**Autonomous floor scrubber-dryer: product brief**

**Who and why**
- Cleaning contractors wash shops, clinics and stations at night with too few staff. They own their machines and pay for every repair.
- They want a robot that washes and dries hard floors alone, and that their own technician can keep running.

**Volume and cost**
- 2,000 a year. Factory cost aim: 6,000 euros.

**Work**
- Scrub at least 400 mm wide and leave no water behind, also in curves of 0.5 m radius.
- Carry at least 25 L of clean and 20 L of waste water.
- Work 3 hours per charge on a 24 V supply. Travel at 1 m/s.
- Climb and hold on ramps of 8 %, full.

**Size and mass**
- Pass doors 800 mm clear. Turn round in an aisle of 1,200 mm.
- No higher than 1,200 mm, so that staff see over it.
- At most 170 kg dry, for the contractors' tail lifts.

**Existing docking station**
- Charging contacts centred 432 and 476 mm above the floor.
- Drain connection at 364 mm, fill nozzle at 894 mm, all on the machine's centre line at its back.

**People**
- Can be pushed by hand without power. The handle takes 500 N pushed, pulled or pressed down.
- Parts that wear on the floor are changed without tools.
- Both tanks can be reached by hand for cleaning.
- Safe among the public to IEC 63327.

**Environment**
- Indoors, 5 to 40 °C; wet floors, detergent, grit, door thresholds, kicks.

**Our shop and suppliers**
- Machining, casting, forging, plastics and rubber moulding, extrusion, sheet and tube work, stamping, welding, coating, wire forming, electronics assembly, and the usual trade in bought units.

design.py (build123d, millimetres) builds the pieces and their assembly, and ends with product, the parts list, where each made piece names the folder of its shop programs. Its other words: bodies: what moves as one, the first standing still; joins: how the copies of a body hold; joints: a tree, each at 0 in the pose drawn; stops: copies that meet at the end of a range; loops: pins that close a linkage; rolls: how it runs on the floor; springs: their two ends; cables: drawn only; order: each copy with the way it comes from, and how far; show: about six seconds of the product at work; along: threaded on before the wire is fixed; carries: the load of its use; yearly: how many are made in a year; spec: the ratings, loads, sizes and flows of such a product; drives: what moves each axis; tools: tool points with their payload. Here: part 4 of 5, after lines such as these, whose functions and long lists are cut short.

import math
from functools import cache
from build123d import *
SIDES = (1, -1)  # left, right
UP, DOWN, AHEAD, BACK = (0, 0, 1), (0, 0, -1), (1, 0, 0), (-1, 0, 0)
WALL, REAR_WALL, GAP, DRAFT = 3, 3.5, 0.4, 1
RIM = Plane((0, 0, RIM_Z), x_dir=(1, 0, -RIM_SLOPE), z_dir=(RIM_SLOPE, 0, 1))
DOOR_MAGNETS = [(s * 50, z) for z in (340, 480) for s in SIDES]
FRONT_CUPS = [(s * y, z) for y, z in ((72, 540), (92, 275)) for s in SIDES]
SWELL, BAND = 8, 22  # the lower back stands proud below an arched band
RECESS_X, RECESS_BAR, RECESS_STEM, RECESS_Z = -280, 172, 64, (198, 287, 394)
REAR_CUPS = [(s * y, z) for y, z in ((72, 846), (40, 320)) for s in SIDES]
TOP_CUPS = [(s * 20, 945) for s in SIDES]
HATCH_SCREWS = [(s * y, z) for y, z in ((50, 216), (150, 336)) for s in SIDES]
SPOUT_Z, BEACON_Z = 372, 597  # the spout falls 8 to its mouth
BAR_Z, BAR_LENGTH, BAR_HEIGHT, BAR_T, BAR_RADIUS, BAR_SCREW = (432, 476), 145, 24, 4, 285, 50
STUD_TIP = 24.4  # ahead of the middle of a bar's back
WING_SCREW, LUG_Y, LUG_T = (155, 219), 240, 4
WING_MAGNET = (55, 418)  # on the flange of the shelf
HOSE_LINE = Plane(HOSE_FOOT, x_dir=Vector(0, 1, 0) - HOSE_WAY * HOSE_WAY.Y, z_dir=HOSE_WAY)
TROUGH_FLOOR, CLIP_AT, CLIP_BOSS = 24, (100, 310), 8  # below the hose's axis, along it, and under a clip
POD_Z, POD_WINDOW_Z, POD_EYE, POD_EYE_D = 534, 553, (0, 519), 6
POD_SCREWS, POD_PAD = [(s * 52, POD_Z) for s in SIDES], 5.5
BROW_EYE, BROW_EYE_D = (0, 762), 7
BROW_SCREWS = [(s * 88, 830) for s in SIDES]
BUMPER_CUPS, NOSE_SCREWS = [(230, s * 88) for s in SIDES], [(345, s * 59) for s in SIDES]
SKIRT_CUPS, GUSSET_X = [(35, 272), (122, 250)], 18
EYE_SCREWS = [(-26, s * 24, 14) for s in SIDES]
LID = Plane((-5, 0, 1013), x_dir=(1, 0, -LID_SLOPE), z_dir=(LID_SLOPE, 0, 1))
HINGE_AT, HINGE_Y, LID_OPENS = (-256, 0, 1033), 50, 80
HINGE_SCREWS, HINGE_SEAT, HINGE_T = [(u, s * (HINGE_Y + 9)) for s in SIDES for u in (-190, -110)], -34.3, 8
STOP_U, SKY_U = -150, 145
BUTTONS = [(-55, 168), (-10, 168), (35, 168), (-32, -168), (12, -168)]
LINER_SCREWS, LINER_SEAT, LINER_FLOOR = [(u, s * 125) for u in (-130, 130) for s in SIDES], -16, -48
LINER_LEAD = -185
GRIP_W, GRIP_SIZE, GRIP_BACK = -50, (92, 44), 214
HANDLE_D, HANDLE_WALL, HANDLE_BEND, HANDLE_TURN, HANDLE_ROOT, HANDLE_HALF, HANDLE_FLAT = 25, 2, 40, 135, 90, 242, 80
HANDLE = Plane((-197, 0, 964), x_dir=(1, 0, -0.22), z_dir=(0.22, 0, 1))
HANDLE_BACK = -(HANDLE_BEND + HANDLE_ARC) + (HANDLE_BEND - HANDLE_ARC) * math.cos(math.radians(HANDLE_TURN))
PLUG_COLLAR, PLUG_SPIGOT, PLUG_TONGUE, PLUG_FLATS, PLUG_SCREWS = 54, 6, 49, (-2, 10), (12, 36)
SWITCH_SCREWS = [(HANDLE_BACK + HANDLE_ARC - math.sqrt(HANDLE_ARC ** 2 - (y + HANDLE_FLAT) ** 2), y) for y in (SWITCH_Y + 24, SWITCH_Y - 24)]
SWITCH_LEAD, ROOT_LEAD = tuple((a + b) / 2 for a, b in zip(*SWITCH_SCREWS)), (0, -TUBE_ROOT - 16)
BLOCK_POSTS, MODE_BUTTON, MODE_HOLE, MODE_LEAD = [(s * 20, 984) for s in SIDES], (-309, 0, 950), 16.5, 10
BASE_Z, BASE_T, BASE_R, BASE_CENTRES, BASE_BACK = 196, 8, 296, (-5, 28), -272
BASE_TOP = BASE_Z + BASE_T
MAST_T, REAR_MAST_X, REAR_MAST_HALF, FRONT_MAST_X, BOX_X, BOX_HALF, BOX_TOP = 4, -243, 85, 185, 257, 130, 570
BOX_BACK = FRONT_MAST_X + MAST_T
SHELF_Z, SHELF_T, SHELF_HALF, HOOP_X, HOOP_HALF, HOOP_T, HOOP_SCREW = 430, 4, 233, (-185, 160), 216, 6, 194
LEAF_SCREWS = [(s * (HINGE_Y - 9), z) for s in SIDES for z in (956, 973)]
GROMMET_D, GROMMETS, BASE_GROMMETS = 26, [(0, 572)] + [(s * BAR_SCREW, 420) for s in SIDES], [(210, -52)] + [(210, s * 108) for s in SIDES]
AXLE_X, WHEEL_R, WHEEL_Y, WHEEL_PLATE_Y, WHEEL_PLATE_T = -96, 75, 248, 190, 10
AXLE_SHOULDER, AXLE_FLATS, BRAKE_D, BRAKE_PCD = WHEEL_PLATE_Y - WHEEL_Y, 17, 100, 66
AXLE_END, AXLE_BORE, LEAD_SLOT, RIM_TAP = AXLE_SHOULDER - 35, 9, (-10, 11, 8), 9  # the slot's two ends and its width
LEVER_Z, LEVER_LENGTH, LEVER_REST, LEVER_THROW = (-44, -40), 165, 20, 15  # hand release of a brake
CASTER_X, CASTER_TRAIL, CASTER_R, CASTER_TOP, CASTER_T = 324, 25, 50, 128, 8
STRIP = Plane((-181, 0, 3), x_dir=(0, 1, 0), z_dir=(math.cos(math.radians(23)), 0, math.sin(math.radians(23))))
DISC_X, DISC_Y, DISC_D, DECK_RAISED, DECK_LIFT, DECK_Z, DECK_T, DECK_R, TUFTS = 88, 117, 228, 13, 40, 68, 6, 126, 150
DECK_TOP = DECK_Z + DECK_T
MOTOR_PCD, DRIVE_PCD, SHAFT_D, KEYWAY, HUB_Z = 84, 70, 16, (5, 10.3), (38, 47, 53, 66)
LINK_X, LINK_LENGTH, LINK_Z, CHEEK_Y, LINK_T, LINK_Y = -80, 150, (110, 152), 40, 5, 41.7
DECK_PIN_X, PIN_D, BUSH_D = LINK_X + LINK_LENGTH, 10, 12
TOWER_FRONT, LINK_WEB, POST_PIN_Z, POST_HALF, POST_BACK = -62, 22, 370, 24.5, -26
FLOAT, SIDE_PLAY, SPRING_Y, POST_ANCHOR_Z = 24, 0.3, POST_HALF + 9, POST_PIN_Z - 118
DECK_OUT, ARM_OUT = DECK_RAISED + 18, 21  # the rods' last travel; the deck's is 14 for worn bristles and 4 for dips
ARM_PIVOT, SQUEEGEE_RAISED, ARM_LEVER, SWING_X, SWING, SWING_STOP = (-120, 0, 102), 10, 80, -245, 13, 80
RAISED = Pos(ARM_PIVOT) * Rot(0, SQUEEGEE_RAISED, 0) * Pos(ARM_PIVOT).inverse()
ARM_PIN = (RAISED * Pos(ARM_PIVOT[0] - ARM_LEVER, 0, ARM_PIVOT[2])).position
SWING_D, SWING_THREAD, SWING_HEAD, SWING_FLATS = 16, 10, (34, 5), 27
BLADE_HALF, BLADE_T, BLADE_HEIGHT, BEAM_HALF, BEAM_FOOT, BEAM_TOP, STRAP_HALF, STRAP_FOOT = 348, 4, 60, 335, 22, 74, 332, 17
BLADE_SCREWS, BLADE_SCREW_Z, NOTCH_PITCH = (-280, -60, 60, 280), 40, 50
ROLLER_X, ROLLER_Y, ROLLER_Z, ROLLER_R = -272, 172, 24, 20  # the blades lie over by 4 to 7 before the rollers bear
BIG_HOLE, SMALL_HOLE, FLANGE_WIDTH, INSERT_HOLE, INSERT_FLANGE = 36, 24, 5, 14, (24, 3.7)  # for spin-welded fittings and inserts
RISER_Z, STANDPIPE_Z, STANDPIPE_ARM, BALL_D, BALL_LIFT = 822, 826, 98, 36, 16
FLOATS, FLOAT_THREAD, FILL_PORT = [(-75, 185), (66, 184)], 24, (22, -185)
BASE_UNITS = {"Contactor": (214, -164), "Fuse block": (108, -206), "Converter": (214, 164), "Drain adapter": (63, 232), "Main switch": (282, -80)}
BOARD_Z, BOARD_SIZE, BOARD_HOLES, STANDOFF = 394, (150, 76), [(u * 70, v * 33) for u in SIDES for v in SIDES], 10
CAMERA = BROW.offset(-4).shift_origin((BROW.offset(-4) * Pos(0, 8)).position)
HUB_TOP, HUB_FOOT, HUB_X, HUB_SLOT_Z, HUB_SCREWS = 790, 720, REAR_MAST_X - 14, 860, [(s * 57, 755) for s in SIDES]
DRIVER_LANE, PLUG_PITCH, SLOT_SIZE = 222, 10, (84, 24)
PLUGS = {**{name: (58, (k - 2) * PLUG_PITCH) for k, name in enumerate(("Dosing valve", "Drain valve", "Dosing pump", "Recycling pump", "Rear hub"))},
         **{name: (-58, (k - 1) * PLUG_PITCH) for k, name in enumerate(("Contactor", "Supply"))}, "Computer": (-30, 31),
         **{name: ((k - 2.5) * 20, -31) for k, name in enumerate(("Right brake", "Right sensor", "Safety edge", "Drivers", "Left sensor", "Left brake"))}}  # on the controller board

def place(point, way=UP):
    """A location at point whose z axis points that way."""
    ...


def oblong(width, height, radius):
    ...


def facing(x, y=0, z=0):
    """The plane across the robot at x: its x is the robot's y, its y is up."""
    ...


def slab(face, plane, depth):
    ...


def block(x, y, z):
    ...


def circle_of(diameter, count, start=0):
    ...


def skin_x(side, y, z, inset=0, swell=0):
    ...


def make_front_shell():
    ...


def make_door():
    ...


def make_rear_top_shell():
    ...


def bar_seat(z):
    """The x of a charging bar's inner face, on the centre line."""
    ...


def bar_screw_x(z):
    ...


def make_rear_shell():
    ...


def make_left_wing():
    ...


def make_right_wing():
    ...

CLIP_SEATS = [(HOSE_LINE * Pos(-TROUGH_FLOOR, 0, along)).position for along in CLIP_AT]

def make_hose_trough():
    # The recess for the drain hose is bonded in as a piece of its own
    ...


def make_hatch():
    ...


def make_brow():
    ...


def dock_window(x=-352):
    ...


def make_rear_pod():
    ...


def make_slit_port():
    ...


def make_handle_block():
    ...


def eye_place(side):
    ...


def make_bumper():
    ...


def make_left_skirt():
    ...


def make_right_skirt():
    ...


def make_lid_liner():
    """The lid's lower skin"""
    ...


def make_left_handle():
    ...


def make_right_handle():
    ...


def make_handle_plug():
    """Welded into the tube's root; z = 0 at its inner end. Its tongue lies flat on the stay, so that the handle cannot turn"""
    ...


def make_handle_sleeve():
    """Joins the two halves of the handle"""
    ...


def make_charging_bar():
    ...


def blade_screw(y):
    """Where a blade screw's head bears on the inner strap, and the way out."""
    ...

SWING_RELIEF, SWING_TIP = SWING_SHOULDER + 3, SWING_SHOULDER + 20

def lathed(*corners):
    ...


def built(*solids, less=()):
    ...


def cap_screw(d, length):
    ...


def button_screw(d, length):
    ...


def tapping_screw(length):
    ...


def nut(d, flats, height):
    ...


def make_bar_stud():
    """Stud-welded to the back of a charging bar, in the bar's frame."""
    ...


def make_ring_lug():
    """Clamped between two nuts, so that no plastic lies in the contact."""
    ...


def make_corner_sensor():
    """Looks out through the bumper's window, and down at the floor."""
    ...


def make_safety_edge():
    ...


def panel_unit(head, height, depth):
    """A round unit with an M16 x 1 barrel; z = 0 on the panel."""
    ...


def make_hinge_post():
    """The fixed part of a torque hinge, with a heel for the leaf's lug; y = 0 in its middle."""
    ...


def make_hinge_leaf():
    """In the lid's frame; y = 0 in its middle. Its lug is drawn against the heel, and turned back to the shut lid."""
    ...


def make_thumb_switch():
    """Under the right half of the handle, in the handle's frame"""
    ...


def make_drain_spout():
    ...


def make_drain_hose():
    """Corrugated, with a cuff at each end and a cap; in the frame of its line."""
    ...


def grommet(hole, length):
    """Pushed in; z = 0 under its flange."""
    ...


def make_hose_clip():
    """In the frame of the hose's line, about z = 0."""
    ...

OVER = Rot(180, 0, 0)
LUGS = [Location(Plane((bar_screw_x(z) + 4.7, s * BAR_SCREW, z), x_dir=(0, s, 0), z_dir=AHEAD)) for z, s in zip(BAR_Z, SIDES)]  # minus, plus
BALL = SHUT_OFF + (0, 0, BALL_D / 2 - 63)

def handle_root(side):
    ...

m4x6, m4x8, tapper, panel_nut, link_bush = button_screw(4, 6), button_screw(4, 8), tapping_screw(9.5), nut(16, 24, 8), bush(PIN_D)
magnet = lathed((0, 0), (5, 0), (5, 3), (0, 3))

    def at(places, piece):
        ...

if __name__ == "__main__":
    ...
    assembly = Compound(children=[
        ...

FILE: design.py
        *at([LID.location * spot for spot in [Pos(u, y, -WALL) * OVER for u, y in BUTTONS] + [Pos(SKY_U, 0, -3 - WALL) * OVER, place((GRIP_BACK - 2.5, 0, GRIP_W + 4), BACK)]], panel_nut),  # Lid nut
        *at([Pos(0, s * (HINGE_Y - 9)) for s in SIDES], make_hinge_post()),  # Hinge post
        *at([LID.location * Pos(0, s * (HINGE_Y + 9)) for s in SIDES], make_hinge_leaf()),  # Hinge leaf
        *at([LID.location * Pos(u, y, HINGE_SEAT - HINGE_T) * OVER for u, y in HINGE_SCREWS], tapping_screw(19)),  # Leaf screw
        *at([place((REAR_MAST_X, y, z), BACK) for y, z in LEAF_SCREWS], button_screw(5, 12)),  # Hinge screw
        LID.location * make_lid_liner(),  # Lid liner-1
        LID.location * Pos(LINER_LEAD, 0, LINER_FLOOR - WALL) * OVER * grommet(20, WALL + 1),  # Lid grommet-1
        *at([LID.location * Pos(u, y, LINER_SEAT - WALL) * OVER for u, y in LINER_SCREWS], tapping_screw(13)),  # Liner screw

        make_rear_top_shell(),  # Rear top shell-1
        make_slit_port(),  # Slit port-1
        *at([place((REAR_MAST_X - WALL, y, z), BACK) for y, z in TOP_CUPS + BLOCK_POSTS + REAR_CUPS], m4x8),  # Rear screw
        make_handle_block(),  # Handle block-1
        Location(Plane(MODE_BUTTON, x_dir=UP, z_dir=BACK)) * built(panel_unit(32, 8, 22), block((-12, 12), (-2, 2), (7, 12))),  # Mode button-1
        place(Vector(MODE_BUTTON) + (WALL, 0, 0), AHEAD) * panel_nut,  # Mode nut-1
        HANDLE.location * make_left_handle(),  # Left handle-1
        HANDLE.location * make_right_handle(),  # Right handle-1
        HANDLE.location * place((HANDLE_BACK, 0, 0), (0, 1, 0)) * make_handle_sleeve(),  # Handle sleeve-1
        *at([handle_root(s) for s in SIDES], make_handle_plug()),  # Handle plug
        *at([place(HANDLE.origin + (PLUG_FLATS[1], s * (HANDLE_ROOT + along), 0), AHEAD) for s in SIDES for along in PLUG_SCREWS], cap_screw(8, 20)),  # Handle screw
        HANDLE.location * Pos(*ROOT_LEAD, -HANDLE_D / 2) * OVER * grommet(8, HANDLE_WALL + 2),  # Handle grommet-1
        HANDLE.location * make_thumb_switch(),  # Thumb switch-1
        *at([HANDLE.location * Pos(x, y, -HANDLE_D / 2 - 3) * OVER for x, y in SWITCH_SCREWS], tapper),  # Switch screw
        make_rear_shell(),  # Rear shell-1
        make_hose_trough(),  # Hose trough-1
        *at([HOSE_LINE.location * Pos(0, 0, along) for along in CLIP_AT], make_hose_clip()),  # Hose clip
        *at([place(seat + HOSE_LINE.x_dir * 2, HOSE_LINE.x_dir) for seat in CLIP_SEATS], tapper),  # Clip screw
        HOSE_LINE.location * make_drain_hose(),  # Drain hose-1
        *at([Pos(bar_seat(z), 0, z) for z in BAR_Z], make_charging_bar()),  # Charging bar
        *at([Pos(bar_seat(z), 0, z) * turn for z in BAR_Z for turn in (Rot(), OVER)], make_bar_stud()),  # Bar stud
        *at([place((bar_screw_x(z), s * BAR_SCREW, z), AHEAD) for z in BAR_Z for s in SIDES] + [spot * Pos(0, 0, 1) * Rot(0, 0, 30) for spot in LUGS], nut(5, 8, 4.7)),  # Bar nut
        *at(LUGS, make_ring_lug()),  # Ring lug
        make_rear_pod(),  # Rear pod-1
        *at([place((skin_x(-1, y, z, 0, SWELL) + POD_PAD, y, z), AHEAD) for y, z in POD_SCREWS], tapping_screw(13)),  # Pod screw
        built(dock_window(-331), slab(oblong(58, 14, 3), facing(-323, 0, POD_WINDOW_Z - 1), 16)),  # Dock camera-1
        place((skin_x(-1, 0, BEACON_Z), 0, BEACON_Z), BACK) * lathed((0, -14), (6.9, -14), (6.9, 0), (0, 1)),  # Dock receiver-1
        make_hatch(),  # Hatch-1
        *at([place((RECESS_X - 2.5, y, z), BACK) for y, z in HATCH_SCREWS], tapper),  # Hatch screw

        Location(Plane((RECESS_X - 2.5, 0, SPOUT_Z), x_dir=DOWN, z_dir=BACK)) * make_drain_spout(),  # Drain spout-1
        place((RECESS_X, 0, SPOUT_Z), AHEAD) * nut(20, 30, 10),  # Spout nut-1
        make_left_wing(),  # Left wing-1
        make_right_wing(),  # Right wing-1
        *at([place((WING_SCREW[0], s * (LUG_Y + WALL), WING_SCREW[1]), (0, s, 0)) for s in SIDES], m4x8),  # Wing screw
        *at([place((WING_MAGNET[0], s * SHELF_HALF, WING_MAGNET[1]), (0, s, 0)) for s in SIDES], magnet),  # Wing magnet
        make_front_shell(),  # Front shell-1
        *at([place((BOX_X + MAST_T + WALL, y, z), AHEAD) for y, z in FRONT_CUPS], m4x8),  # Front screw
        make_brow(),  # Brow-1
        *at([place((skin_x(1, y, z) - 8, y, z), BACK) for y, z in BROW_SCREWS], tapping_screw(16)),  # Brow screw
        place((284, *BROW_EYE), AHEAD) * lathed((0, -18), (6, -18), (6, -8), (3.45, -8), (3.45, 0), (0, 0)),  # Colour camera-1
        make_door(),  # Door-1
        *at([place((BOX_X + MAST_T, y, z), AHEAD) for y, z in DOOR_MAGNETS], magnet),  # Door magnet
        make_left_skirt(),  # Left skirt-1
        make_right_skirt(),  # Right skirt-1
        make_bumper(),  # Bumper-1
        *at([place((x, y, BASE_Z - WALL), DOWN) for x, y in [(x, s * y) for s in SIDES for x, y in SKIRT_CUPS] + BUMPER_CUPS], m4x8),  # Skirt screw
        *at([place((x, y, CASTER_TOP), DOWN) for x, y in NOSE_SCREWS], tapping_screw(16)),  # Nose screw
        make_safety_edge(),  # Safety edge-1
        *at([eye_place(s) for s in SIDES], make_corner_sensor()),  # Corner sensor
        *at([eye_place(s) * Pos(spot) * Pos(0, 0, -4) * OVER for s in SIDES for spot in EYE_SCREWS], tapping_screw(13)),  # Sensor screw
    ])


# ---------------------------------------------------------------- the product

GREY, BLACK, RED, FRAME = "#a9aaa4 paint", "#2a2a2c plastic", "#d8281e plastic", "black paint"
STEEL, STAINLESS, ALUMINIUM = "mild steel S235", "stainless steel 304", "aluminium 6061-T6"


def made(material, finish, *names, **more):
    return {name: {"folder": name.lower().replace(" ", "_"), "material": material, "finish": finish, **more} for name in names}


def standard(size, *names, finish="stainless steel"):
    return {name: {"bought": size, "finish": finish} for name in names}


def unit(name, description, finish, grams, *threads, **more):
    return {name: {"bought": description, "finish": finish, "grams": grams, **({"threads": list(threads)} if threads else {}), **more}}


def male(d, pitch, start, end):
    return {"male": True, "d": d, "pitch": pitch, "from": (0, 0, start), "to": (0, 0, end)}


def female(d, pitch, start, end):
    spot = lambda p: p if isinstance(p, tuple) else (0, 0, p)
    return {"male": False, "d": d, "pitch": pitch, "from": spot(start), "to": spot(end)}


def each(name, *numbers):
    """Copies by number; one number n means 1 to n."""
    return [f"{name}-{k}" for k in (range(1, numbers[0] + 1) if len(numbers) == 1 else range(numbers[0], numbers[1] + 1))]


def put(copies, way=None, travel=None):
    step = {"put": [copies] if isinstance(copies, str) else copies}
    return {**step, "from": tuple(Vector(way)), "travel": travel} if way is not None else step


def led(copy, *moves):
    return {"put": [copy], "path": list(moves)}


def group(name, steps, way, travel):
    return [{"group": name, "steps": steps}, put("@" + name, way, travel)]


def raised(x, y, z):
    return tuple((RAISED * Pos(x, y, z)).position)


LEFT, RIGHT = (0, 1, 0), (0, -1, 0)
TILTED_UP = Vector(math.sin(math.radians(SQUEEGEE_RAISED)), 0, math.cos(math.radians(SQUEEGEE_RAISED)))
TILTED_AHEAD = Vector(TILTED_UP.Z, 0, -TILTED_UP.X)
HUB_BRAKE = "enclosed spring-applied brake 24 V 16 W, 18 N m, IP65, with latching hand release"
BRUSH = "disc brush 9 inch, nylon tufts in polypropylene, with steel ring for a magnetic hub"
BALL_VALVE = "float ball shut-off 32 with mesh demister"
HUB_MOTOR = "frameless outer-rotor motor 110 x 38, 24 V 250 W, 12 N m, with Hall sensors"
CASTER = "swivel plate caster 100, polyurethane, 100 kg"
GEARMOTOR = "geared DC motor 24 V 150 W, 12:1, 260 rpm, sealed keyed shaft 16"
ACTUATOR = "linear actuator 24 V 750 N, stroke 85, self-locking, with end switches and position feedback"
HINGE = "torque hinge 4.5 N m with stop"
ENCODER = "magnetic ring encoder 5 V, 4096 counts"

pieces = {
    **made("ABS", GREY, "Front shell", "Door", "Rear top shell"),
    **made("ABS V0", BLACK, "Rear shell"),
    **made("ABS", BLACK, "Left wing", "Right wing", "Hose trough", "Hatch", "Brow", "Rear pod", "Handle block", "Bumper", "Left skirt", "Right skirt", "Top ring", "Lid", "Lid grip", "Lid liner", "Tank cover", "Spill tray"),
    **made("HDPE", "#55585c plastic", "Waste tank", "Clean tank"),
    **made("rubber EPDM", "#b4b5b0 plastic", "Slit port"),
    **made("rubber NR", "black rubber", "Tyre", "Floor strip"),
    **made("rubber NR", RED, "Outer blade", "Inner blade"),
    **made("foam", "black rubber", "Cover gasket"),
    **made(STEEL, FRAME, "Base plate", "Wheel plate", "Strip holder", "Link tower", "Caster bracket", "Actuator post", "Rear mast", "Front mast", "Handle stay", "Wing lug", "Shelf hoop", "Skirt gusset",
           "Shelf", "Box cover", "Camera bracket", "Strip clamp", "Deck plate", "Deck bracket", "Deck link", "Squeegee arm", "Squeegee yoke", "Left handle", "Right handle", "Handle plug", "Outer strap", "Inner strap"),
    **made(STEEL, "zinc steel", "Wheel rim"),
    **made("alloy steel 42CrMo4", "blackened steel", "Axle"),
    **made("stainless steel 303", "stainless steel", "Swing pin"),
    **made(STAINLESS, "stainless steel", "Link pin", "Float pin", "Extension spring"),
    **made(ALUMINIUM, "#303034 anodised", "Outer cover", "Inner cover"),
    **made(ALUMINIUM, "aluminium", "Brush hub", "Handle sleeve"),
    **made("aluminium A380", FRAME, "Squeegee beam"),
    **made("copper", "nickel", "Charging bar"),
    **made("FR4", "green", "Controller board"),

    **standard("ISO7380 M3x10", "Wheel screw"), **standard("ISO7380 M3x6", "Board screw", "Camera screw"),
    **standard("ISO7380 M4x6", "Box screw", "Bristle screw"), **standard("ISO7380 M5x12", "Hinge screw"),
    **standard("ISO7380 M4x8", "Cover screw", "Ring screw", "Funnel screw", "Relay screw", "Rear screw", "Wing screw", "Front screw", "Skirt screw"),
    **standard("ISO4762 M4x8", "Foot screw"), **standard("ISO4762 M3x16", "Socket screw"), **standard("ISO7380 M6x10", "Tank screw"), **standard("ISO7380 M8x20", "Hub screw"),
    **standard("ISO4762 M5x10", "Turbine screw", "Bracket screw"),
    **standard("ISO4762 M6x10", "Battery screw", "Shelf screw"), **standard("ISO4762 M6x16", "Motor screw"), **standard("ISO4762 M6x20", "Brake screw"),
    **standard("ISO4762 M8x12", "Caster screw"), **standard("ISO4762 M8x16", "Stop screw"), **standard("ISO4762 M8x20", "Handle screw"),
    **standard("TAPPING 3.5x9.5", "Screen screw", "Switch screw", "Clip screw", "Hatch screw", finish="blackened steel"),
    **standard("TAPPING 3.5x13", "Liner screw", "Pod screw", "Sensor screw"), **standard("TAPPING 3.5x16", "Brow screw", "Nose screw"), **standard("TAPPING 3.5x19", "Leaf screw"),
    **standard("ISO7040 M16", "Axle nut"), **standard("ISO7089 M16", "Axle washer"), **standard("ISO7040 M10", "Swing nut"), **standard("ISO7040 M8", "Stop screw nut"),
    **standard("ISO4032 M5", "Bar nut", finish="brass"), **standard("ORING 120x1", "Cover seal", finish="black rubber"), **standard("MAGNET 10x6", "Hub magnet", finish="nickel"),
    **standard("ISO4035 M16x1", "Lid nut", "Mode nut"), **standard("ISO4035 M20x1.5", "Spout nut"),
    **standard("DIN6799 8", "Link clip", "Float clip"), **standard("ISO2338 6x16", "Drive pin"), **standard("MAGNET 10x3", "Door magnet", "Wing magnet"),
    **standard("BEARING 6003", "Small inner ring", "Small outer ring"), **standard("BEARING 6005", "Large inner ring", "Large outer ring"),

    **unit("Stator", HUB_MOTOR, "copper", 1900), **unit("Magnet ring", HUB_MOTOR, "nickel", 460),
    **unit("Encoder head", ENCODER, "green", 8), **unit("Encoder ring", ENCODER, "black plastic", 7),
    **unit("Brake", HUB_BRAKE, "zinc steel", 950, *[female(6, 1, (x, y, AXLE_SHOULDER), (x, y, AXLE_SHOULDER + 12)) for x, y in circle_of(BRAKE_PCD, 6, 30)]), **unit("Brake armature", HUB_BRAKE, "zinc steel", 200),
    **unit("Brake lever", HUB_BRAKE, "zinc steel", 85), **unit("Lead seal", "cable sealing sleeve 7 x 9", "black rubber", 0.5, material="rubber EPDM"),
    **unit("Shaft seal", "radial shaft seal 25 x 35 x 7", "black rubber", 6, material="rubber NBR"),
    **unit("Caster plate", CASTER, "zinc steel", 380), **unit("Caster fork", CASTER, "zinc steel", 360), **unit("Caster wheel", CASTER, "#303032 plastic", 290),
    **{name: {"bought": "flanged plain bush 10 x 12 x 6", "finish": "#d8d2b4 plastic", "material": "acetal (POM)"} for name in ("Link bush", "Eye bush", "Arm bush")},
    "Swing bush": {"bought": "flanged plain bush 16 x 18 x 6", "finish": "#d8d2b4 plastic", "material": "acetal (POM)"},
    **unit("Thrust washer", "thrust washer 24 x 44 x 1", "#d8d2b4 plastic", 1, material="acetal (POM)"),
    **unit("Actuator", ACTUATOR, "aluminium", 900), **unit("Actuator rod", ACTUATOR, "stainless steel", 170),
    **unit("Brush motor", GEARMOTOR, "#3a3c40 paint", 5400, *[female(6, 1, (x, y, 0), (x, y, 14)) for x, y in circle_of(MOTOR_PCD, 4, 45)]),
    **unit("Brush shaft", GEARMOTOR, "stainless steel", 200, female(8, 1.25, HUB_Z[0], HUB_Z[0] + 21)),
    **unit("Disc brush", BRUSH, "#26262e plastic", 560, material="PP"), **unit("Brush ring", BRUSH, "zinc steel", 45, material=STEEL),
    **unit("Hub washer", "large washer 8.4 x 24 x 2", "stainless steel", 6), **unit("Tank washer", "mudguard washer 6.4 x 35 x 1.5", "stainless steel", 11),
    **unit("Bristle skirt", "flanged strip brush 45, bent to outline", "#1c1c1e plastic", 330, material="PP"),
    **unit("Nozzle", "hose nozzle M6, barb 8", "brass", 12, male(6, 1, 0, -DECK_T)),
    **unit("Roller", "polyurethane roller 40 x 16, bore 8", "#303032 plastic", 22, material="TPU"),
    **unit("Roller bolt", "shoulder screw 8 x 16 M6 with star knob", BLACK, 14, male(6, 1, 0, -11)), **unit("Roller nut", "flat knurled nut M6", "stainless steel", 13, female(6, 1, 0, 6)),
    **unit("Strip screw", "thumb screw M4 x 10", BLACK, 4, male(4, 0.7, 0, -10)),
    **{name: entry for kind in ("Post", "Arm", "Yoke") for name, entry in unit(f"{kind} anchor", "spring anchor M4", "stainless steel", 8, male(4, 0.7, 0, -4)).items()},
    **unit("Long blade screw", "thumb screw M5 x 55", BLACK, 11, male(5, 0.8, -30, -55)), **unit("Short blade screw", "thumb screw M5 x 40", BLACK, 9, male(5, 0.8, -20, -40)),
    **unit("Squeegee knob", "star knob M8 x 16", BLACK, 24, male(8, 1.25, 0, -16)),
    **unit("Suction elbow", "hose cuff elbow 32", "black rubber", 30, material="TPU"),
    **unit("Battery", "lithium iron phosphate battery 24 V 60 Ah with protection board, thermistor and covered terminals", "#2c4f86 paint", 16000),
    **unit("Isolator", "rubber mount 18 x 15 M5", "black rubber", 12, male(5, 0.8, 0, -6), female(5, 0.8, 15, 8)),
    **unit("Turbine", "brushless bypass vacuum turbine 24 V 350 W, 13 kPa", "zinc steel", 2100), **unit("Muffler", "foam-lined angle silencer with elastic cuff 38 and tail pipe", BLACK, 170, material="TPU"),
    **unit("Pump", "diaphragm pump 24 V 25 W, 2 L/min", BLACK, 620), **unit("Valve", "solenoid valve 24 V 5 W, normally closed", "brass", 210),
    **unit("Contactor", "sealed contactor 24 V 125 A with covered terminals", BLACK, 400), **unit("Dock relay", "relay 24 V 50 A, normally open, with a keyed two-pole socket", BLACK, 110),
    **unit("Main switch", "battery isolator switch 24 V 125 A", RED, 150), **unit("Charge socket", "two-pole battery connector SB50, 50 A", RED, 45),
    **unit("Bar stud", "brass weld stud ISO 13918 PT M5 x 20", "nickel", 3, {"male": True, "d": 5, "pitch": 0.8, "from": (6, BAR_SCREW, 0), "to": (STUD_TIP, BAR_SCREW, 0)}, material="brass C260"),
    **unit("Ring lug", "ring lug M5, 10 mm2", "tin", 3, material="copper"),
    **unit("Fuse block", "covered fuse block with minus bar: main fuse 125 A, charging fuse 40 A, two branch fuses 10 A", BLACK, 140), **unit("Converter", "DC converter 24 V to 12 V, 120 W", "aluminium", 280),
    **unit("Lidar", "2D lidar 12 V 3 W, 270 degrees", "#18181a plastic", 230),
    **unit("Computer", "fanless navigation computer 12 V 35 W with inertial sensor", "aluminium", 1400),
    **unit("Traction driver", "dual brushless servo driver 24 V, 2 x 30 A, CAN", "aluminium", 380), **unit("Cleaning driver", "five-channel motor driver 24 V, 3 x 20 A and 2 x 5 A, CAN", "aluminium", 380),
    **unit("Rear hub", "CAN input and output module with USB hub, 24 V 2 W, with 12 V and 5 V outputs", "aluminium", 170),
    **unit("Standoff", "hexagon spacer M3 x 10", "brass", 2, male(3, 0.5, 0, -4), female(3, 0.5, STANDOFF, STANDOFF - 7)),
    **unit("Depth camera", "stereo depth camera 5 V 3 W", "#3c3e44 plastic", 72, *[female(3, 0.5, (s * 22.5, 0, -25), (s * 22.5, 0, -19)) for s in SIDES]),
    **unit("Colour camera", "miniature colour camera 5 V 1 W", "#18181a plastic", 4),
    **unit("Large fitting", "spin-weld tank fitting 36, barb 32", "#8c9094 plastic", 20, material="HDPE"), **unit("Drain fitting", "spin-weld tank fitting 36, barb 16", "#8c9094 plastic", 22, material="HDPE"),
    **unit("Small fitting", "spin-weld tank fitting 24, inside thread M16 x 1.5, barb 8", "#8c9094 plastic", 10, female(16, 1.5, 10, -2), material="HDPE"),
    **unit("Tank insert", "blind spin-weld insert with a brass thread M6", "#8c9094 plastic", 6, female(6, 1, -INSERT_FLANGE[1], 11 - INSERT_FLANGE[1]), material="HDPE"),
    **unit("Standpipe", "push-fit suction pipe 32 with elbow", "#8c9094 plastic", 200, material="PVC"), **unit("Inlet riser", "push-fit riser pipe 32 with elbow", "#8c9094 plastic", 190, material="PVC"),
    **unit("Shut-off", BALL_VALVE, "#8c9094 plastic", 90, material="PP"), **unit("Float ball", BALL_VALVE, "white plastic", 13, material="PP"),
    **unit("Transfer elbow", "swivel elbow M16 x 1.5, barb 8", "white plastic", 7, male(16, 1.5, 0, -10), material="PP"),
    **unit("Drain adapter", "reducing hose elbow 28 to 16 on a foot", BLACK, 30, material="PP"),
    **unit("Filter bag", "polyester filter bag with elastic cuff", "white", 40, material="fabric"),
    **unit("Strainer", "stainless mesh strainer M16 x 1.5", "stainless steel", 45, male(16, 1.5, 0, -10)),
    **unit("Tank plug", "rubber plug 16", "black rubber", 7, material="rubber EPDM"),
    **unit("Filter head", "10 inch filter housing head with swivel stem and vent tube", "white plastic", 230, male(16, 1.5, 0, -10), female(84, 3, 42, 24), material="PP"),
    **unit("Filter bottle", "10 inch filter bottle, ribbed", "#3c6fd0 plastic", 380, male(84, 3, 42, 24), material="SAN"),
    **unit("Cartridge", "10 inch filter cartridge, 50 micron left and 30 micron right", "white", 130, material="PP"),
    **unit("Float switch", "float switch M24 x 1.5 with O-ring, 24 V", "stainless steel", 75, male(FLOAT_THREAD, 1.5, 0, -10)),
    **unit("Level probe", "float switch with two floats, full and empty, M24 x 1.5 with O-ring, 24 V", "stainless steel", 150, male(FLOAT_THREAD, 1.5, 0, -10)),
    **unit("Fill funnel", "dock fill funnel, barb 8", BLACK, 22, material="PP"),
    **unit("Light strip", "blue LED strip 24 V 3 W in silicone", "#3050a0 plastic", 8),
    **unit("Screen", "10.1 inch LCD touch display with USB hub, 12 V 6 W", "#10141c plastic", 620),
    **unit("Stop button", "emergency stop button 22 mm, two closed contacts", "#e8391e plastic", 55, male(22, 1, 0, -20)), **unit("Stop nut", "panel nut M22 x 1", BLACK, 3, female(22, 1, 0, 5)),
    **unit("Lid button", "sealed push button 16 mm", "#3a3a3e plastic", 14, male(16, 1, 0, -16)), **unit("Mode button", "sealed mushroom button 16 mm", BLACK, 20, male(16, 1, 0, -16)),
    **unit("Lid camera", "panel camera M16, 5 V 1 W", "#18181a plastic", 14, male(16, 1, 0, -16)),
    **unit("Hinge post", HINGE, "stainless steel", 175, *[female(5, 0.8, (REAR_MAST_X + MAST_T, 0, z), (REAR_MAST_X + MAST_T + HINGE_T, 0, z)) for _, z in LEAF_SCREWS[:2]]), **unit("Hinge leaf", HINGE, "stainless steel", 170),
    **unit("Thumb switch", "handle switch for manual driving, 24 V", "#38383c plastic", 80),
    **unit("Drain hose", "corrugated drain hose 32 with cap", "#38383a plastic", 150, material="TPU"),
    **unit("Mast grommet", "cable grommet 26", "black rubber", 2, material="rubber EPDM"), **unit("Lid grommet", "cable grommet 20", "black rubber", 1, material="rubber EPDM"),
    **unit("Button grommet", "cable grommet 14", "black rubber", 1, material="rubber EPDM"), **unit("Handle grommet", "cable grommet 8", "black rubber", 0.3, material="rubber EPDM"),
    **unit("Base grommet", "long cable grommet 26", "black rubber", 3, material="rubber EPDM"), **unit("Slot grommet", "oval cable grommet 84 x 24", "black rubber", 5, material="rubber EPDM"),
    **unit("Hose clip", "hose clip 36", BLACK, 4, material="PA6"),
    **unit("Dock camera", "docking camera 5 V 1 W", "#101012 plastic", 20), **unit("Dock receiver", "infrared docking receiver 5 V", "#101012 plastic", 4),
    **unit("Drain spout", "dock drain nozzle M20 x 1.5", BLACK, 14, male(20, 1.5, 0, -16), material="PP"),
    **unit("Safety edge", "safety edge with a normally closed contact chain, 24 V", "#2a2a2c rubber", 40, material="rubber EPDM"),
    **unit("Corner sensor", "distance and drop sensor module 5 V 0.5 W", "#8a8c90 plastic", 70),
}
pieces["Axle"]["threads"] = [male(16, 2, AXLE_END, AXLE_SHOULDER - 12.5)]
pieces["Swing pin"]["threads"] = [male(SWING_THREAD, 1.5, SWING_TIP, SWING_RELIEF)]

WELDS = [(name, "Base plate-1") for name in each("Wheel plate", 2) + ["Link tower-1", "Caster bracket-1", "Rear mast-1", "Front mast-1"] + each("Actuator post", 2) + each("Wing lug", 2) + each("Shelf hoop", 2) + each("Skirt gusset", 2)]
WELDS += [("Strip holder-1", name) for name in each("Wheel plate", 2)] + [("Handle stay-1", "Rear mast-1"), ("Handle plug-1", "Left handle-1"), ("Handle plug-2", "Right handle-1")]
joins = [[a, b, "weld"] for a, b in WELDS]  # MIG fillets, in a jig
SPUN = {"Waste tank-1": [*each("Large fitting", 2), "Drain fitting-1", "Small fitting-1", *each("Tank insert", 4), *each("Tank insert", 9, 10)],
        "Clean tank-1": [*each("Small fitting", 2, 7), *each("Tank insert", 5, 8), *each("Tank insert", 11, 12)]}
joins += [[name, holder, "weld"] for holder, names in SPUN.items() for name in names]  # spin-welded
for k in (1, 2):
    joins += [[f"{a}-{k}", f"{b}-{k}", how] for a, b, how in (
        ("Stator", "Axle", "press"), ("Encoder head", "Stator", "glue"), ("Encoder ring", "Outer cover", "glue"), ("Magnet ring", "Wheel rim", "glue"), ("Tyre", "Wheel rim", "glue"),
        ("Small inner ring", "Axle", "press"), ("Large inner ring", "Axle", "press"), ("Small outer ring", "Outer cover", "press"), ("Large outer ring", "Inner cover", "press"),
        ("Shaft seal", "Inner cover", "press"), ("Brake armature", "Inner cover", "press"), ("Cartridge", "Filter head", "press"), ("Lead seal", "Axle", "press"))]
    joins += [[name, other, how] for name in each("Hub magnet", 3 * k - 2, 3 * k) for other, how in ((f"Brush hub-{k}", "glue"), (f"Brush ring-{k}", "magnet"))]
    joins += [[name, f"Charging bar-{k}", "weld"] for name in each("Bar stud", 2 * k - 1, 2 * k)] + [["Drain hose-1", f"Hose clip-{k}", "clamp"]]
    joins += [[f"Arm bush-{k}", "Squeegee arm-1", "press"], [f"Light strip-{k}", "Top ring-1", "glue"], [f"Wing magnet-{k}", ("Left wing-1", "Right wing-1")[k - 1], "glue"], [f"Wing magnet-{k}", "Shelf-1", "magnet"]]
    joins += [[name, f"Actuator rod-{k}", "press"] for name in each("Eye bush", 2 * k - 1, 2 * k)] + [[name, f"Float pin-{k}", "snap"] for name in each("Float clip", 2 * k - 1, 2 * k)]
    joins += [[name, f"Deck link-{k}", "press"] for name in each("Link bush", 4 * k - 3, 4 * k)] + [[name, f"Brush hub-{k}", "press"] for name in each("Drive pin", 3 * k - 2, 3 * k)]
joins += [[f"Link clip-{k}", f"Link pin-{k}", "snap"] for k in range(1, 7)]
joins += [[name, other, how] for name in each("Door magnet", 4) for other, how in (("Door-1", "glue"), ("Box cover-1", "magnet"))]
# Elbow, silencer, drain hose and bag are held by elastic cuffs that are stretched on by hand
joins += [[f"{a}-1", b if b[-1].isdigit() else f"{b}-1", how] for a, b, how in (
    ("Swing bush", "Squeegee yoke", "press"), ("Suction elbow", "Squeegee beam", "press"), ("Muffler", "Turbine", "press"), ("Standpipe", "Large fitting-1", "press"), ("Inlet riser", "Large fitting-2", "press"),
    ("Filter bag", "Inlet riser", "press"), ("Tank plug", "Small fitting-3", "press"), ("Cover gasket", "Tank cover", "glue"), ("Cover gasket", "Spill tray", "rests"), ("Shut-off", "Standpipe", "press"), ("Spill tray", "Cover gasket-2", "glue"),
    ("Lid grip", "Lid", "glue"), ("Slit port", "Rear top shell", "glue"), ("Hose trough", "Rear shell", "glue"), ("Drain hose", "Drain adapter", "press"), ("Dock camera", "Rear pod", "glue"),
    ("Dock receiver", "Rear shell", "glue"), ("Colour camera", "Brow", "glue"), ("Lid grommet", "Lid liner", "press"), ("Button grommet", "Rear mast", "press"), ("Safety edge", "Bumper", "glue"), ("Handle sleeve", "Left handle", "glue"), ("Handle grommet", "Right handle", "press"))]
joins += [[name, holder, "press"] for kind, count, holder in (("Mast", 3, "Rear mast-1"), ("Base", 4, "Base plate-1"), ("Slot", 4, "Front mast-1")) for name in each(f"{kind} grommet", count)] + [["Slot grommet-5", "Rear mast-1", "press"]]


def wheel_body(k):
    names = ("Wheel rim", "Magnet ring", "Tyre", "Outer cover", "Inner cover", "Encoder ring", "Small outer ring", "Large outer ring", "Shaft seal", "Brake armature")
    return [f"{name}-{k}" for name in names] + each("Wheel screw", 12 * k - 11, 12 * k) + each("Cover seal", 2 * k - 1, 2 * k)


def disc_body(k):
    return [f"{name}-{k}" for name in ("Brush shaft", "Brush hub", "Hub washer", "Hub screw", "Disc brush", "Brush ring")] + each("Drive pin", 3 * k - 2, 3 * k) + each("Hub magnet", 3 * k - 2, 3 * k)


bodies = {
    "chassis": ["Base plate-1"], "left wheel": wheel_body(1), "right wheel": wheel_body(2), "caster fork": ["Caster fork-1"], "caster wheel": ["Caster wheel-1"],
    "lower link": ["Deck link-1", *each("Link bush", 4)], "upper link": ["Deck link-2", *each("Link bush", 5, 8)],
    "deck": ["Deck plate-1", *each("Deck bracket", 2), "Bristle skirt-1", *each("Bracket screw", 4), *each("Bristle screw", 6), *each("Nozzle", 2), *each("Brush motor", 2), *each("Motor screw", 8), *each("Link pin", 3, 4), *each("Link clip", 3, 4)],
    "left disc": disc_body(1), "right disc": disc_body(2),
    "deck actuator": ["Actuator-1", "Float pin-1", *each("Float clip", 2)], "deck rod": ["Actuator rod-1", *each("Eye bush", 2)],
    "squeegee actuator": ["Actuator-2", "Float pin-2", *each("Float clip", 3, 4)], "squeegee rod": ["Actuator rod-2", *each("Eye bush", 3, 4)],
    "squeegee arm": ["Squeegee arm-1", *each("Arm bush", 2), *each("Arm anchor", 2), "Link pin-6", "Link clip-6", "Swing pin-1", "Swing nut-1", "Stop screw-1", "Stop screw nut-1"],
    "squeegee": ["Squeegee yoke-1", "Swing bush-1", "Thrust washer-1", "Squeegee beam-1", "Outer blade-1", "Outer strap-1", "Inner blade-1", "Inner strap-1", "Suction elbow-1",
                 *[name for kind in ("Roller bolt", "Roller nut", "Yoke anchor", "Long blade screw", "Short blade screw", "Squeegee knob") for name in each(kind, 2)]],
    "left roller": ["Roller-1"], "right roller": ["Roller-2"], "left brake lever": ["Brake lever-1"], "right brake lever": ["Brake lever-2"], "float ball": ["Float ball-1"],
    "lid": ["Lid-1", "Lid grip-1", "Lid liner-1", "Lid grommet-1", "Screen-1", "Stop button-1", "Stop nut-1", *each("Screen screw", 4), *each("Lid button", 5), *each("Lid camera", 2), *each("Lid nut", 7),
            *each("Hinge leaf", 2), *each("Leaf screw", 4), *each("Liner screw", 4)],
}


def hinge(name, on, moves, at, axis, **more):
    return {"name": name, "type": "hinge", "on": on, "moves": moves, "at": tuple(at), "axis": tuple(axis), **more}


def slide(name, on, moves, at, travel, **more):
    return {"name": name, "type": "slide", "on": on, "moves": moves, "at": tuple(at), "axis": UP, "range": list(travel), **more}


# Each actuator runs on after its tool has reached the floor, and lifts its own pin in the slots.
ARM_STROKE = round(ARM_LEVER * math.sin(math.radians(SQUEEGEE_RAISED)), 1)
joints = [
    *[hinge(name, "chassis", name, (AXLE_X, s * WHEEL_Y, WHEEL_R), LEFT) for name, s in zip(("left wheel", "right wheel"), SIDES)],
    hinge("caster swivel", "chassis", "caster fork", (CASTER_X, 0, CASTER_TOP - 14), UP),
    hinge("caster wheel", "caster fork", "caster wheel", (CASTER_X - CASTER_TRAIL, 0, CASTER_R), LEFT),
    hinge("lower link", "chassis", "lower link", (LINK_X, 0, LINK_Z[0]), RIGHT),
    hinge("upper link", "chassis", "upper link", (LINK_X, 0, LINK_Z[1]), RIGHT),
    hinge("deck level", "lower link", "deck", (DECK_PIN_X, 0, LINK_Z[0]), LEFT),
    slide("deck float", "chassis", "deck actuator", (DECK_PIN_X, 0, POST_PIN_Z), (0, FLOAT), type="turn-slide", about=LEFT, after={"deck lift": -DECK_RAISED}),
    slide("deck lift", "deck actuator", "deck rod", (DECK_PIN_X, 0, 260), (-DECK_OUT, DECK_LIFT - DECK_RAISED), after={"deck float.slide": 0}),
    *[hinge(name, "deck", name, (DISC_X, s * DISC_Y, DECK_TOP), (0, 0, -s)) for name, s in zip(("left disc", "right disc"), SIDES)],
    hinge("squeegee arm", "chassis", "squeegee arm", ARM_PIVOT, LEFT),
    slide("squeegee float", "chassis", "squeegee actuator", (ARM_PIN.X, 0, POST_PIN_Z), (0, FLOAT), type="turn-slide", about=LEFT, after={"squeegee lift": -ARM_OUT}, holds_by="load"),
    slide("squeegee lift", "squeegee actuator", "squeegee rod", (ARM_PIN.X, 0, 245), (-ARM_OUT, 0)),
    hinge("squeegee swing", "squeegee arm", "squeegee", raised(SWING_X, 0, BEAM_TOP + 3), TILTED_UP, range=[-SWING, SWING]),  # as far as the skirt lets the beam go
    *[hinge(name, "squeegee", name, raised(ROLLER_X, s * (ROLLER_Y + 8), ROLLER_Z), LEFT) for name, s in zip(("left roller", "right roller"), SIDES)],
    hinge("lid", "chassis", "lid", HINGE_AT, RIGHT, range=[0, LID_OPENS], holds_by=["Hinge post-1", "Hinge leaf-1"]),
    *[hinge(f"{side} brake release", "chassis", f"{side} brake lever", (AXLE_X, s * (WHEEL_Y + sum(LEVER_Z) / 2), WHEEL_R), LEFT, range=[0, LEVER_THROW], holds_by=[f"Brake-{k}", f"Brake lever-{k}"])
      for k, side, s in ((1, "left", 1), (2, "right", -1))],
    slide("shut-off", "chassis", "float ball", BALL, (0, BALL_LIFT), holds_by="load"),
]
# The controller holds the wheels to 0.5 m/s2, and to 0.3 m/s in reverse and wherever the lidar or the depth camera sees a person or a drop within a metre.
drives = [
    *[{"joint": name, "by": [f"Stator-{k}", f"Magnet ring-{k}"], "rated": 12, "peak": 24, "speed": 920, "brake": True} for k, name in ((1, "left wheel"), (2, "right wheel"))],
    *[{"joint": name, "by": [f"Brush motor-{k}", f"Brush shaft-{k}"], "rated": 4.5, "peak": 9, "speed": 1560} for k, name in ((1, "left disc"), (2, "right disc"))],
    *[{"joint": name, "by": [f"Actuator-{k}", f"Actuator rod-{k}"], "rated": 750, "peak": 900, "speed": 10, "brake": True} for k, name in ((1, "deck lift"), (2, "squeegee lift"))],
]


def wheel_steps(k):
    out, back = (0, SIDES[k - 1], 0), (0, -SIDES[k - 1], 0)
    one = lambda *names: [f"{name}-{k}" for name in names]
    return [*group(f"hub motor {k}", [
        put(one("Axle")), put(one("Stator"), out, 50), put(one("Encoder head"), out, 20),
        *group(f"inner cover {k}", [put(one("Inner cover")), put(one("Large inner ring", "Large outer ring"), out, 20), put(one("Shaft seal"), back, 20), put(f"Cover seal-{2 * k}", out, 20)], back, 90),
        *group(f"rotor {k}", [put(one("Wheel rim")), put(one("Magnet ring"), out, 50), put(one("Tyre"), out, 55)], out, 60),
        put(each("Wheel screw", 12 * k - 11, 12 * k - 6), back, 15),
        *group(f"outer cover {k}", [put(one("Outer cover")), put(one("Small inner ring", "Small outer ring"), back, 20), put(one("Encoder ring"), back, 15), put(f"Cover seal-{2 * k - 1}", back, 15)], out, 25),
        put(each("Wheel screw", 12 * k - 5, 12 * k), out, 15), put(one("Brake", "Brake armature", "Brake lever"), back, 70), put(one("Lead seal"), back, 15)], out, 50),
        put(each("Brake screw", 3 * k - 2, 3 * k), back, 25), put(one("Axle washer"), back, 25), put(one("Axle nut"), back, 25)]


def pinned(k):
    return [put(f"Link pin-{k}", LEFT, 100), put(f"Link clip-{k}", UP, 14)]


def actuator_steps(k):
    bushes = each("Eye bush", 2 * k - 1, 2 * k)
    return {"group": f"actuator {k}", "steps": [put([f"Actuator-{k}", f"Actuator rod-{k}"]), put(bushes[0], LEFT, 10), put(bushes[1], RIGHT, 10)]}


def link_steps(k):
    bushes = each("Link bush", 4 * k - 3, 4 * k)
    return group(f"link {k}", [put(f"Deck link-{k}"), put(bushes[::2], RIGHT, 10), put(bushes[1::2], LEFT, 10)], AHEAD, 35) + pinned(k)


def tank_steps(name):
    roof = [copy for copy in SPUN[name] if copy in ("Small fitting-7", *each("Tank insert", 9, 12))]
    return group(name[:-2].lower(), [put(name), put([copy for copy in SPUN[name] if copy not in roof], DOWN, 20), put(roof, UP, 20)], UP, 40)


LID_DOWN = -LID.z_dir
order = [
    # The frame is welded and coated. Socket screws have a locking patch.
    put("Base plate-1"), put(each("Wheel plate", 2) + each("Skirt gusset", 2) + ["Link tower-1", "Caster bracket-1"], DOWN, 30), put("Strip holder-1", -STRIP.z_dir, 30),
    put(each("Actuator post", 2) + each("Wing lug", 2), UP, 30), put(["Rear mast-1", "Front mast-1"], UP, 30), put("Handle stay-1", AHEAD, 30), put(each("Shelf hoop", 2), UP, 240),
    put(each("Base grommet", 4), UP, 12), put(each("Slot grommet", 5), AHEAD, 10), put(each("Mast grommet", 3) + ["Button grommet-1"], BACK, 10),
    # Running gear
    *wheel_steps(1), *wheel_steps(2), put(["Caster plate-1", "Caster fork-1", "Caster wheel-1"], DOWN, 30), put(each("Caster screw", 4), DOWN, 15),
    put("Floor strip-1", -STRIP.z_dir, 20), put("Strip clamp-1", -STRIP.z_dir, 20), put(each("Strip screw", 5), -STRIP.z_dir, 15),
    # Deck and its lift
    *link_steps(2), *link_steps(1), actuator_steps(1), put("@actuator 1", UP, 270), put("Float pin-1", LEFT, 70), put(each("Float clip", 2), UP, 14),
    put("Post anchor-1", LEFT, 10), put("Post anchor-2", RIGHT, 10), put(each("Extension spring", 3, 4), AHEAD, 30),
    *group("deck", [put("Deck plate-1"), put(each("Deck bracket", 2), UP, 20), put(each("Bracket screw", 4), UP, 15), put("Bristle skirt-1", UP, 160), put(each("Bristle screw", 6), UP, 10), put(each("Nozzle", 2), UP, 15)], DOWN, 110),
    *pinned(3), *pinned(4),
    *[put([f"Brush motor-{k}", f"Brush shaft-{k}"], UP, 400) for k in (1, 2)], put(each("Motor screw", 8), DOWN, 20),
    *[step for k in (1, 2) for step in group(f"brush hub {k}", [put(f"Brush hub-{k}"), put(each("Drive pin", 3 * k - 2, 3 * k) + each("Hub magnet", 3 * k - 2, 3 * k), DOWN, 15)], DOWN, 60)],
    put(each("Hub washer", 2), DOWN, 40), put(each("Hub screw", 2), DOWN, 40), *[put([f"Disc brush-{k}", f"Brush ring-{k}"], DOWN, 50) for k in (1, 2)],
    # Squeegee and its lift
    actuator_steps(2), led("@actuator 2", [60, 0, 0], [0, 0, 400]), led("Float pin-2", [0, 70, 0], [90, 0, 0], [0, 0, 700]), put(each("Float clip", 3, 4), UP, 14),
    {"group": "squeegee arm", "steps": [put("Squeegee arm-1"), put(["Arm bush-1"], RIGHT, 10), put(["Arm bush-2"], LEFT, 10), put("Arm anchor-1", LEFT, 10), put("Arm anchor-2", RIGHT, 10),
                            *group("yoke", [put("Squeegee yoke-1"), put("Swing bush-1", TILTED_UP, 10), put("Thrust washer-1", TILTED_UP, 10), put(each("Yoke anchor", 2), TILTED_UP, 10),
                                            put("Roller-1", LEFT, 20), put("Roller bolt-1", LEFT, 30), put("Roller nut-1", RIGHT, 10),
                                            put("Roller-2", RIGHT, 20), put("Roller bolt-2", RIGHT, 30), put("Roller nut-2", LEFT, 10)], -TILTED_UP, 30),
                            put(["Swing pin-1", "Stop screw-1"], -TILTED_UP, 30), put(["Swing nut-1", "Stop screw nut-1"], TILTED_UP, 20), put(each("Extension spring", 2), TILTED_UP, 30)]},
    led("@squeegee arm", [0, 0, -14], [-150, 0, 0]), *pinned(5), led("Link pin-6", [0, 100, 0], [0, 0, 45], [-250, 0, 0]), put("Link clip-6", UP, 14),
    # Supply, pumps and electronics. The battery slides out to the left under the shelf, once pumps and hoses are off.
    put(each("Isolator", 3), UP, 10), *group("turbine", [put("Turbine-1"), put("Muffler-1", AHEAD, 20)], UP, 320), put(each("Turbine screw", 3), UP, 240), led("Battery-1", [-2, 0, 3], [0, 450, 0]), put(each("Battery screw", 4), UP, 250),
    put("Pump-1", LEFT, 200), put("Pump-2", LEFT, 200), put("Valve-1", LEFT, 150), put("Valve-2", BACK, 150), put(["Contactor-1", "Fuse block-1", "Converter-1"], UP, 70),

    put("Charge socket-1", LEFT, 60), put(each("Socket screw", 2), UP, 260), put("Drain adapter-1", UP, 260), put(each("Foot screw", 16), UP, 260),
    put(["Computer-1", "Traction driver-1", "Cleaning driver-1"] + each("Standoff", 4), AHEAD, 90), put("Rear hub-1", BACK, 30), put("Dock relay-1", BACK, 20), put(each("Relay screw", 2), BACK, 50),
    *group("camera", [put("Camera bracket-1"), put("Depth camera-1", CAMERA.z_dir, 20), put(each("Camera screw", 2), -CAMERA.z_dir, 10)], AHEAD, 30),
    put(each("Box screw", 10), AHEAD, 90), put(each("Box screw", 11, 12), BACK, 40), put(["Main switch-1", "Lidar-1"], UP, 70), put(each("Foot screw", 17, 20), UP, 70),
    put("Controller board-1", AHEAD, 80), put(each("Board screw", 4), AHEAD, 80), put("Box cover-1", AHEAD, 70), put(each("Cover screw", 4), AHEAD, 12),
    # Tanks
    {"group": "tanks", "steps": [
        put("Shelf-1"), *tank_steps("Waste tank-1"), *tank_steps("Clean tank-1"), put(each("Tank washer", 8), DOWN, 30), put(each("Tank screw", 8), DOWN, 30),
        put("Float switch-1", UP, 100), put("Level probe-1", UP, 430),
        led("Standpipe-1", [0, 0, 13], [-47, 140, 0], [0, 0, 440]), led("Inlet riser-1", [0, 0, 14], [23, 90, 0], [0, 0, 440]),
        {"put": ["Shut-off-1", "Float ball-1"], "path": [[0, 15, 0], [-25, 0, 0], [0, 0, 140]]}, led("Filter bag-1", [0, 12, 0], [20, 0, 0], [0, 0, 300]),
        led("Strainer-1", [0, 0, 12], [10, -80, 0], [0, 0, 430]), led("Tank plug-1", [0, 0, 12], [60, -90, 0], [0, 0, 430]), led("Strainer-2", [0, 0, 12], [60, -80, 0], [0, 0, 430]),
        led("Transfer elbow-1", [0, 0, 12], [0, 90, 0], [0, 0, 430]), put(each("Filter head", 2), UP, 440), put(each("Cartridge", 2), UP, 400), put(each("Filter bottle", 2), UP, 400),
        *group("tray", [put("Spill tray-1"), put("Cover gasket-2", DOWN, 10)], UP, 40), put(each("Tank screw", 9, 12), UP, 30),
        *group("tank cover", [put("Tank cover-1"), put("Cover gasket-1", DOWN, 30)], UP, 30)]},
    led("@tanks", [0, 0, 35], [0, 600, 0]), put(each("Shelf screw", 4), UP, 430), put("Fill funnel-1", BACK, 30), put(each("Funnel screw", 2), BACK, 10),
    # Top ring and lid
    put("Top ring-1", RIM.z_dir, 30), put(each("Ring screw", 4), RIM.z_dir, 12), put(each("Light strip", 2), RIM.z_dir, 15),
    *group("lid", [put("Lid-1"), put(["Stop button-1", *each("Lid button", 5), "Lid camera-1"], LID.z_dir, 50), put(["Stop nut-1", *each("Lid nut", 6)], LID_DOWN, 50),
                   *group("grip", [put("Lid grip-1"), put("Lid camera-2", LID.x_dir, 50), put("Lid nut-7", -LID.x_dir, 25)], -LID.x_dir, 40),
                   put("Screen-1", LID_DOWN, 100), put(each("Screen screw", 4), LID_DOWN, 15), *[put([f"Hinge post-{k}", f"Hinge leaf-{k}"], LID_DOWN, 60) for k in (1, 2)], put(each("Leaf screw", 4), LID_DOWN, 20),
                   put("Lid liner-1", LID_DOWN, 60), put(each("Liner screw", 4), LID_DOWN, 20), put("Lid grommet-1", LID_DOWN, 10)], UP, 100),
    put(each("Hinge screw", 4), BACK, 12),
    # Shells and handle. The handle's screws are driven straight from the front, with the lid open.
    *group("rear top", [put("Rear top shell-1"), put("Slit port-1", BACK, 20)], BACK, 320), put(each("Rear screw", 2), BACK, 50),
    *group("handle block", [put("Handle block-1"), put("Mode button-1", BACK, 40), put("Mode nut-1", AHEAD, 40)], BACK, 60), put(each("Rear screw", 3, 4), BACK, 90),
    *group("left handle", [put("Left handle-1"), put("Handle plug-1", RIGHT, 15), put("Handle sleeve-1", RIGHT, 40)], LEFT, 120),
    *[led(name, [25, 0, 0], [215, 0, -70], [0, 300, 0]) for name in each("Handle screw", 2)],
    *group("right handle", [put("Right handle-1"), put("Handle plug-2", LEFT, 15), put("Thumb switch-1", -HANDLE.z_dir, 20), put(each("Switch screw", 2), -HANDLE.z_dir, 15)], RIGHT, 120),
    *[led(name, [25, 0, 0], [215, 0, -70], [0, -300, 0]) for name in each("Handle screw", 3, 4)], led("Handle grommet-1", tuple(HANDLE.z_dir * -8), [250, 0, -55], [0, -300, 0]),
    *group("left wing", [put("Left wing-1"), put("Wing magnet-1", RIGHT, 10)], LEFT, 90), put("Wing screw-1", LEFT, 60),
    *group("right wing", [put("Right wing-1"), put("Wing magnet-2", LEFT, 10)], RIGHT, 90), put("Wing screw-2", RIGHT, 60),
    # The rear shell's leads are long enough to be plugged in while it stands 150 off.
    *group("rear shell", [put("Rear shell-1"), *group("trough", [put("Hose trough-1"), put(each("Hose clip", 2), HOSE_LINE.x_dir, 50), put(each("Clip screw", 2), HOSE_LINE.x_dir, 50)], RIGHT, 60),
                          *[step for k in (1, 2) for step in group(f"bar {k}", [put(f"Charging bar-{k}"), put(each("Bar stud", 2 * k - 1, 2 * k), AHEAD, 20)], BACK, 40)],
                          put(each("Bar nut", 4), AHEAD, 20), put(each("Ring lug", 2), AHEAD, 20), put(each("Bar nut", 5, 6), AHEAD, 20), *group("pod", [put("Rear pod-1"), put("Dock camera-1", AHEAD, 20)], BACK, 40),
                          put(each("Pod screw", 2), AHEAD, 20), put("Dock receiver-1", BACK, 20)], BACK, 450),
    put(each("Rear screw", 5, 8), BACK, 60), *group("hatch", [put("Hatch-1"), put("Drain spout-1", BACK, 20), put("Spout nut-1", AHEAD, 20)], BACK, 80), put(each("Hatch screw", 4), BACK, 15),
    put("Drain hose-1", HOSE_LINE.x_dir, 70),
    *group("front shell", [put("Front shell-1"), *group("brow", [put("Brow-1"), put("Colour camera-1", BACK, 20)], AHEAD, 80), put(each("Brow screw", 2), BACK, 20)], RIM.x_dir, 380),
    put(each("Front screw", 4), AHEAD, 80), *group("door", [put("Door-1"), put(each("Door magnet", 4), BACK, 10)], AHEAD, 90),
    led("Left skirt-1", [0, 0, -10], [0, 200, 0]), led("Right skirt-1", [0, 0, -10], [0, -200, 0]),
    {"group": "bumper", "steps": [put("Bumper-1"), put("Safety edge-1", AHEAD, 40), put(each("Corner sensor", 2), DOWN, 100), put(each("Sensor screw", 4), DOWN, 20)]}, led("@bumper", [30, 0, 0], [0, 0, -4], [250, 0, 0]),
    put(each("Skirt screw", 6) + each("Nose screw", 2), DOWN, 20),
    # The squeegee is hung on last.
    {"group": "squeegee", "steps": [
        put("Squeegee beam-1"), put("Outer blade-1", -TILTED_AHEAD, 20), put("Outer strap-1", -TILTED_AHEAD, 20), put("Inner blade-1", -TILTED_UP, 70), put("Inner strap-1", -TILTED_UP, 70),
        *[put(name, (RAISED * place(*blade_screw(y))).z_axis.direction, 55) for name, y in zip(("Short blade screw-1", "Long blade screw-1", "Long blade screw-2", "Short blade screw-2"), BLADE_SCREWS)],
        put("Suction elbow-1", TILTED_UP, 20)]},
    led("@squeegee", tuple(TILTED_UP * -18), [-200, 0, 0]), *[led(name, tuple(TILTED_UP * 22), [-150, 0, 0]) for name in each("Squeegee knob", 2)],
]


def lead(d, finish, *corners):
    """A cable or hose round its corners, bent at 3.5 diameters. A corner is a point of the chassis, or (body, point)."""
    owners, spots = zip(*[(c[0], Vector(c[1])) if isinstance(c, tuple) and isinstance(c[0], str) else ("chassis", Vector(c)) for c in corners])
    ways = [(b - a).normalized() for a, b in zip(spots, spots[1:])]
    through = [(owners[0], spots[0], ways[0])]
    for body, spot, before, after in zip(owners[1:], spots[1:], ways, ways[1:]):
        setback = 3.5 * d * math.tan(math.radians(before.get_angle(after)) / 2)
        through += [(body, spot - before * setback, before), (body, spot + after * setback, after)]
    through.append((owners[-1], spots[-1], ways[-1]))
    return {"d": d, "finish": finish, "through": [[body, tuple(spot), tuple(way)] for body, spot, way in through]}


def to_driver(y):
    """Down behind the front mast, through its low slot and up into a driver."""
    return (158, y, DRIVER_LANE), (210, y, DRIVER_LANE), (210, y, 252)


def plug(name, reach=240):
    """Straight back on to a plug of the controller board."""
    y, z = PLUGS[name]
    return (reach, y, BOARD_Z + z), (BOX_BACK + STANDOFF + 1.6, y, BOARD_Z + z)


def to_board(name, reach=240):
    """Through the slot beside the board, and back to its plug."""
    y, z = math.copysign(104, PLUGS[name][0]), BOARD_Z + PLUGS[name][1]
    return (165, y, z), (reach, y, z), *plug(name, reach)


def to_hub(y):
    """Over the tray's rim, through the rear mast's slot and down into the rear hub."""
    return (-206, y, HUB_SLOT_Z + 23), (HUB_X, y, HUB_SLOT_Z - 10), (HUB_X, y, HUB_TOP)


def from_hub(y, z):
    """Down from the rear hub, through the mast's upper grommet and down inside it to height z."""
    return (HUB_X, y, HUB_FOOT), (HUB_X, y, GROMMETS[0][1] + 14), (-224, y, GROMMETS[0][1] - 14), (-224, y, z)


def from_axle(side):
    """From the stator's window through the axle's slot and bore."""
    y = side * (WHEEL_Y + LEAD_SLOT[1] - 2.5)
    return (AXLE_X + 35, y, WHEEL_R), (AXLE_X, y, WHEEL_R), (AXLE_X, side * 124, WHEEL_R)


def in_lid(u, y, w):
    return "lid", LID.from_local_coords((u, y, w))


def terminal(name, end, height):
    x, y = BASE_UNITS[name]
    return x + end, y, BASE_TOP + height


def barb(port):
    return *port, SHELF_Z - 26


PLUS, MINUS, WIRE, HOSE, TUBE = "red rubber", "black rubber", "#38383c rubber", "#303034 rubber", "#c8d4dc plastic"
FUSED, PORT_TOP, VALVE_TOP = terminal("Fuse block", -16, 34), BASE_TOP + 68, BASE_TOP + 44
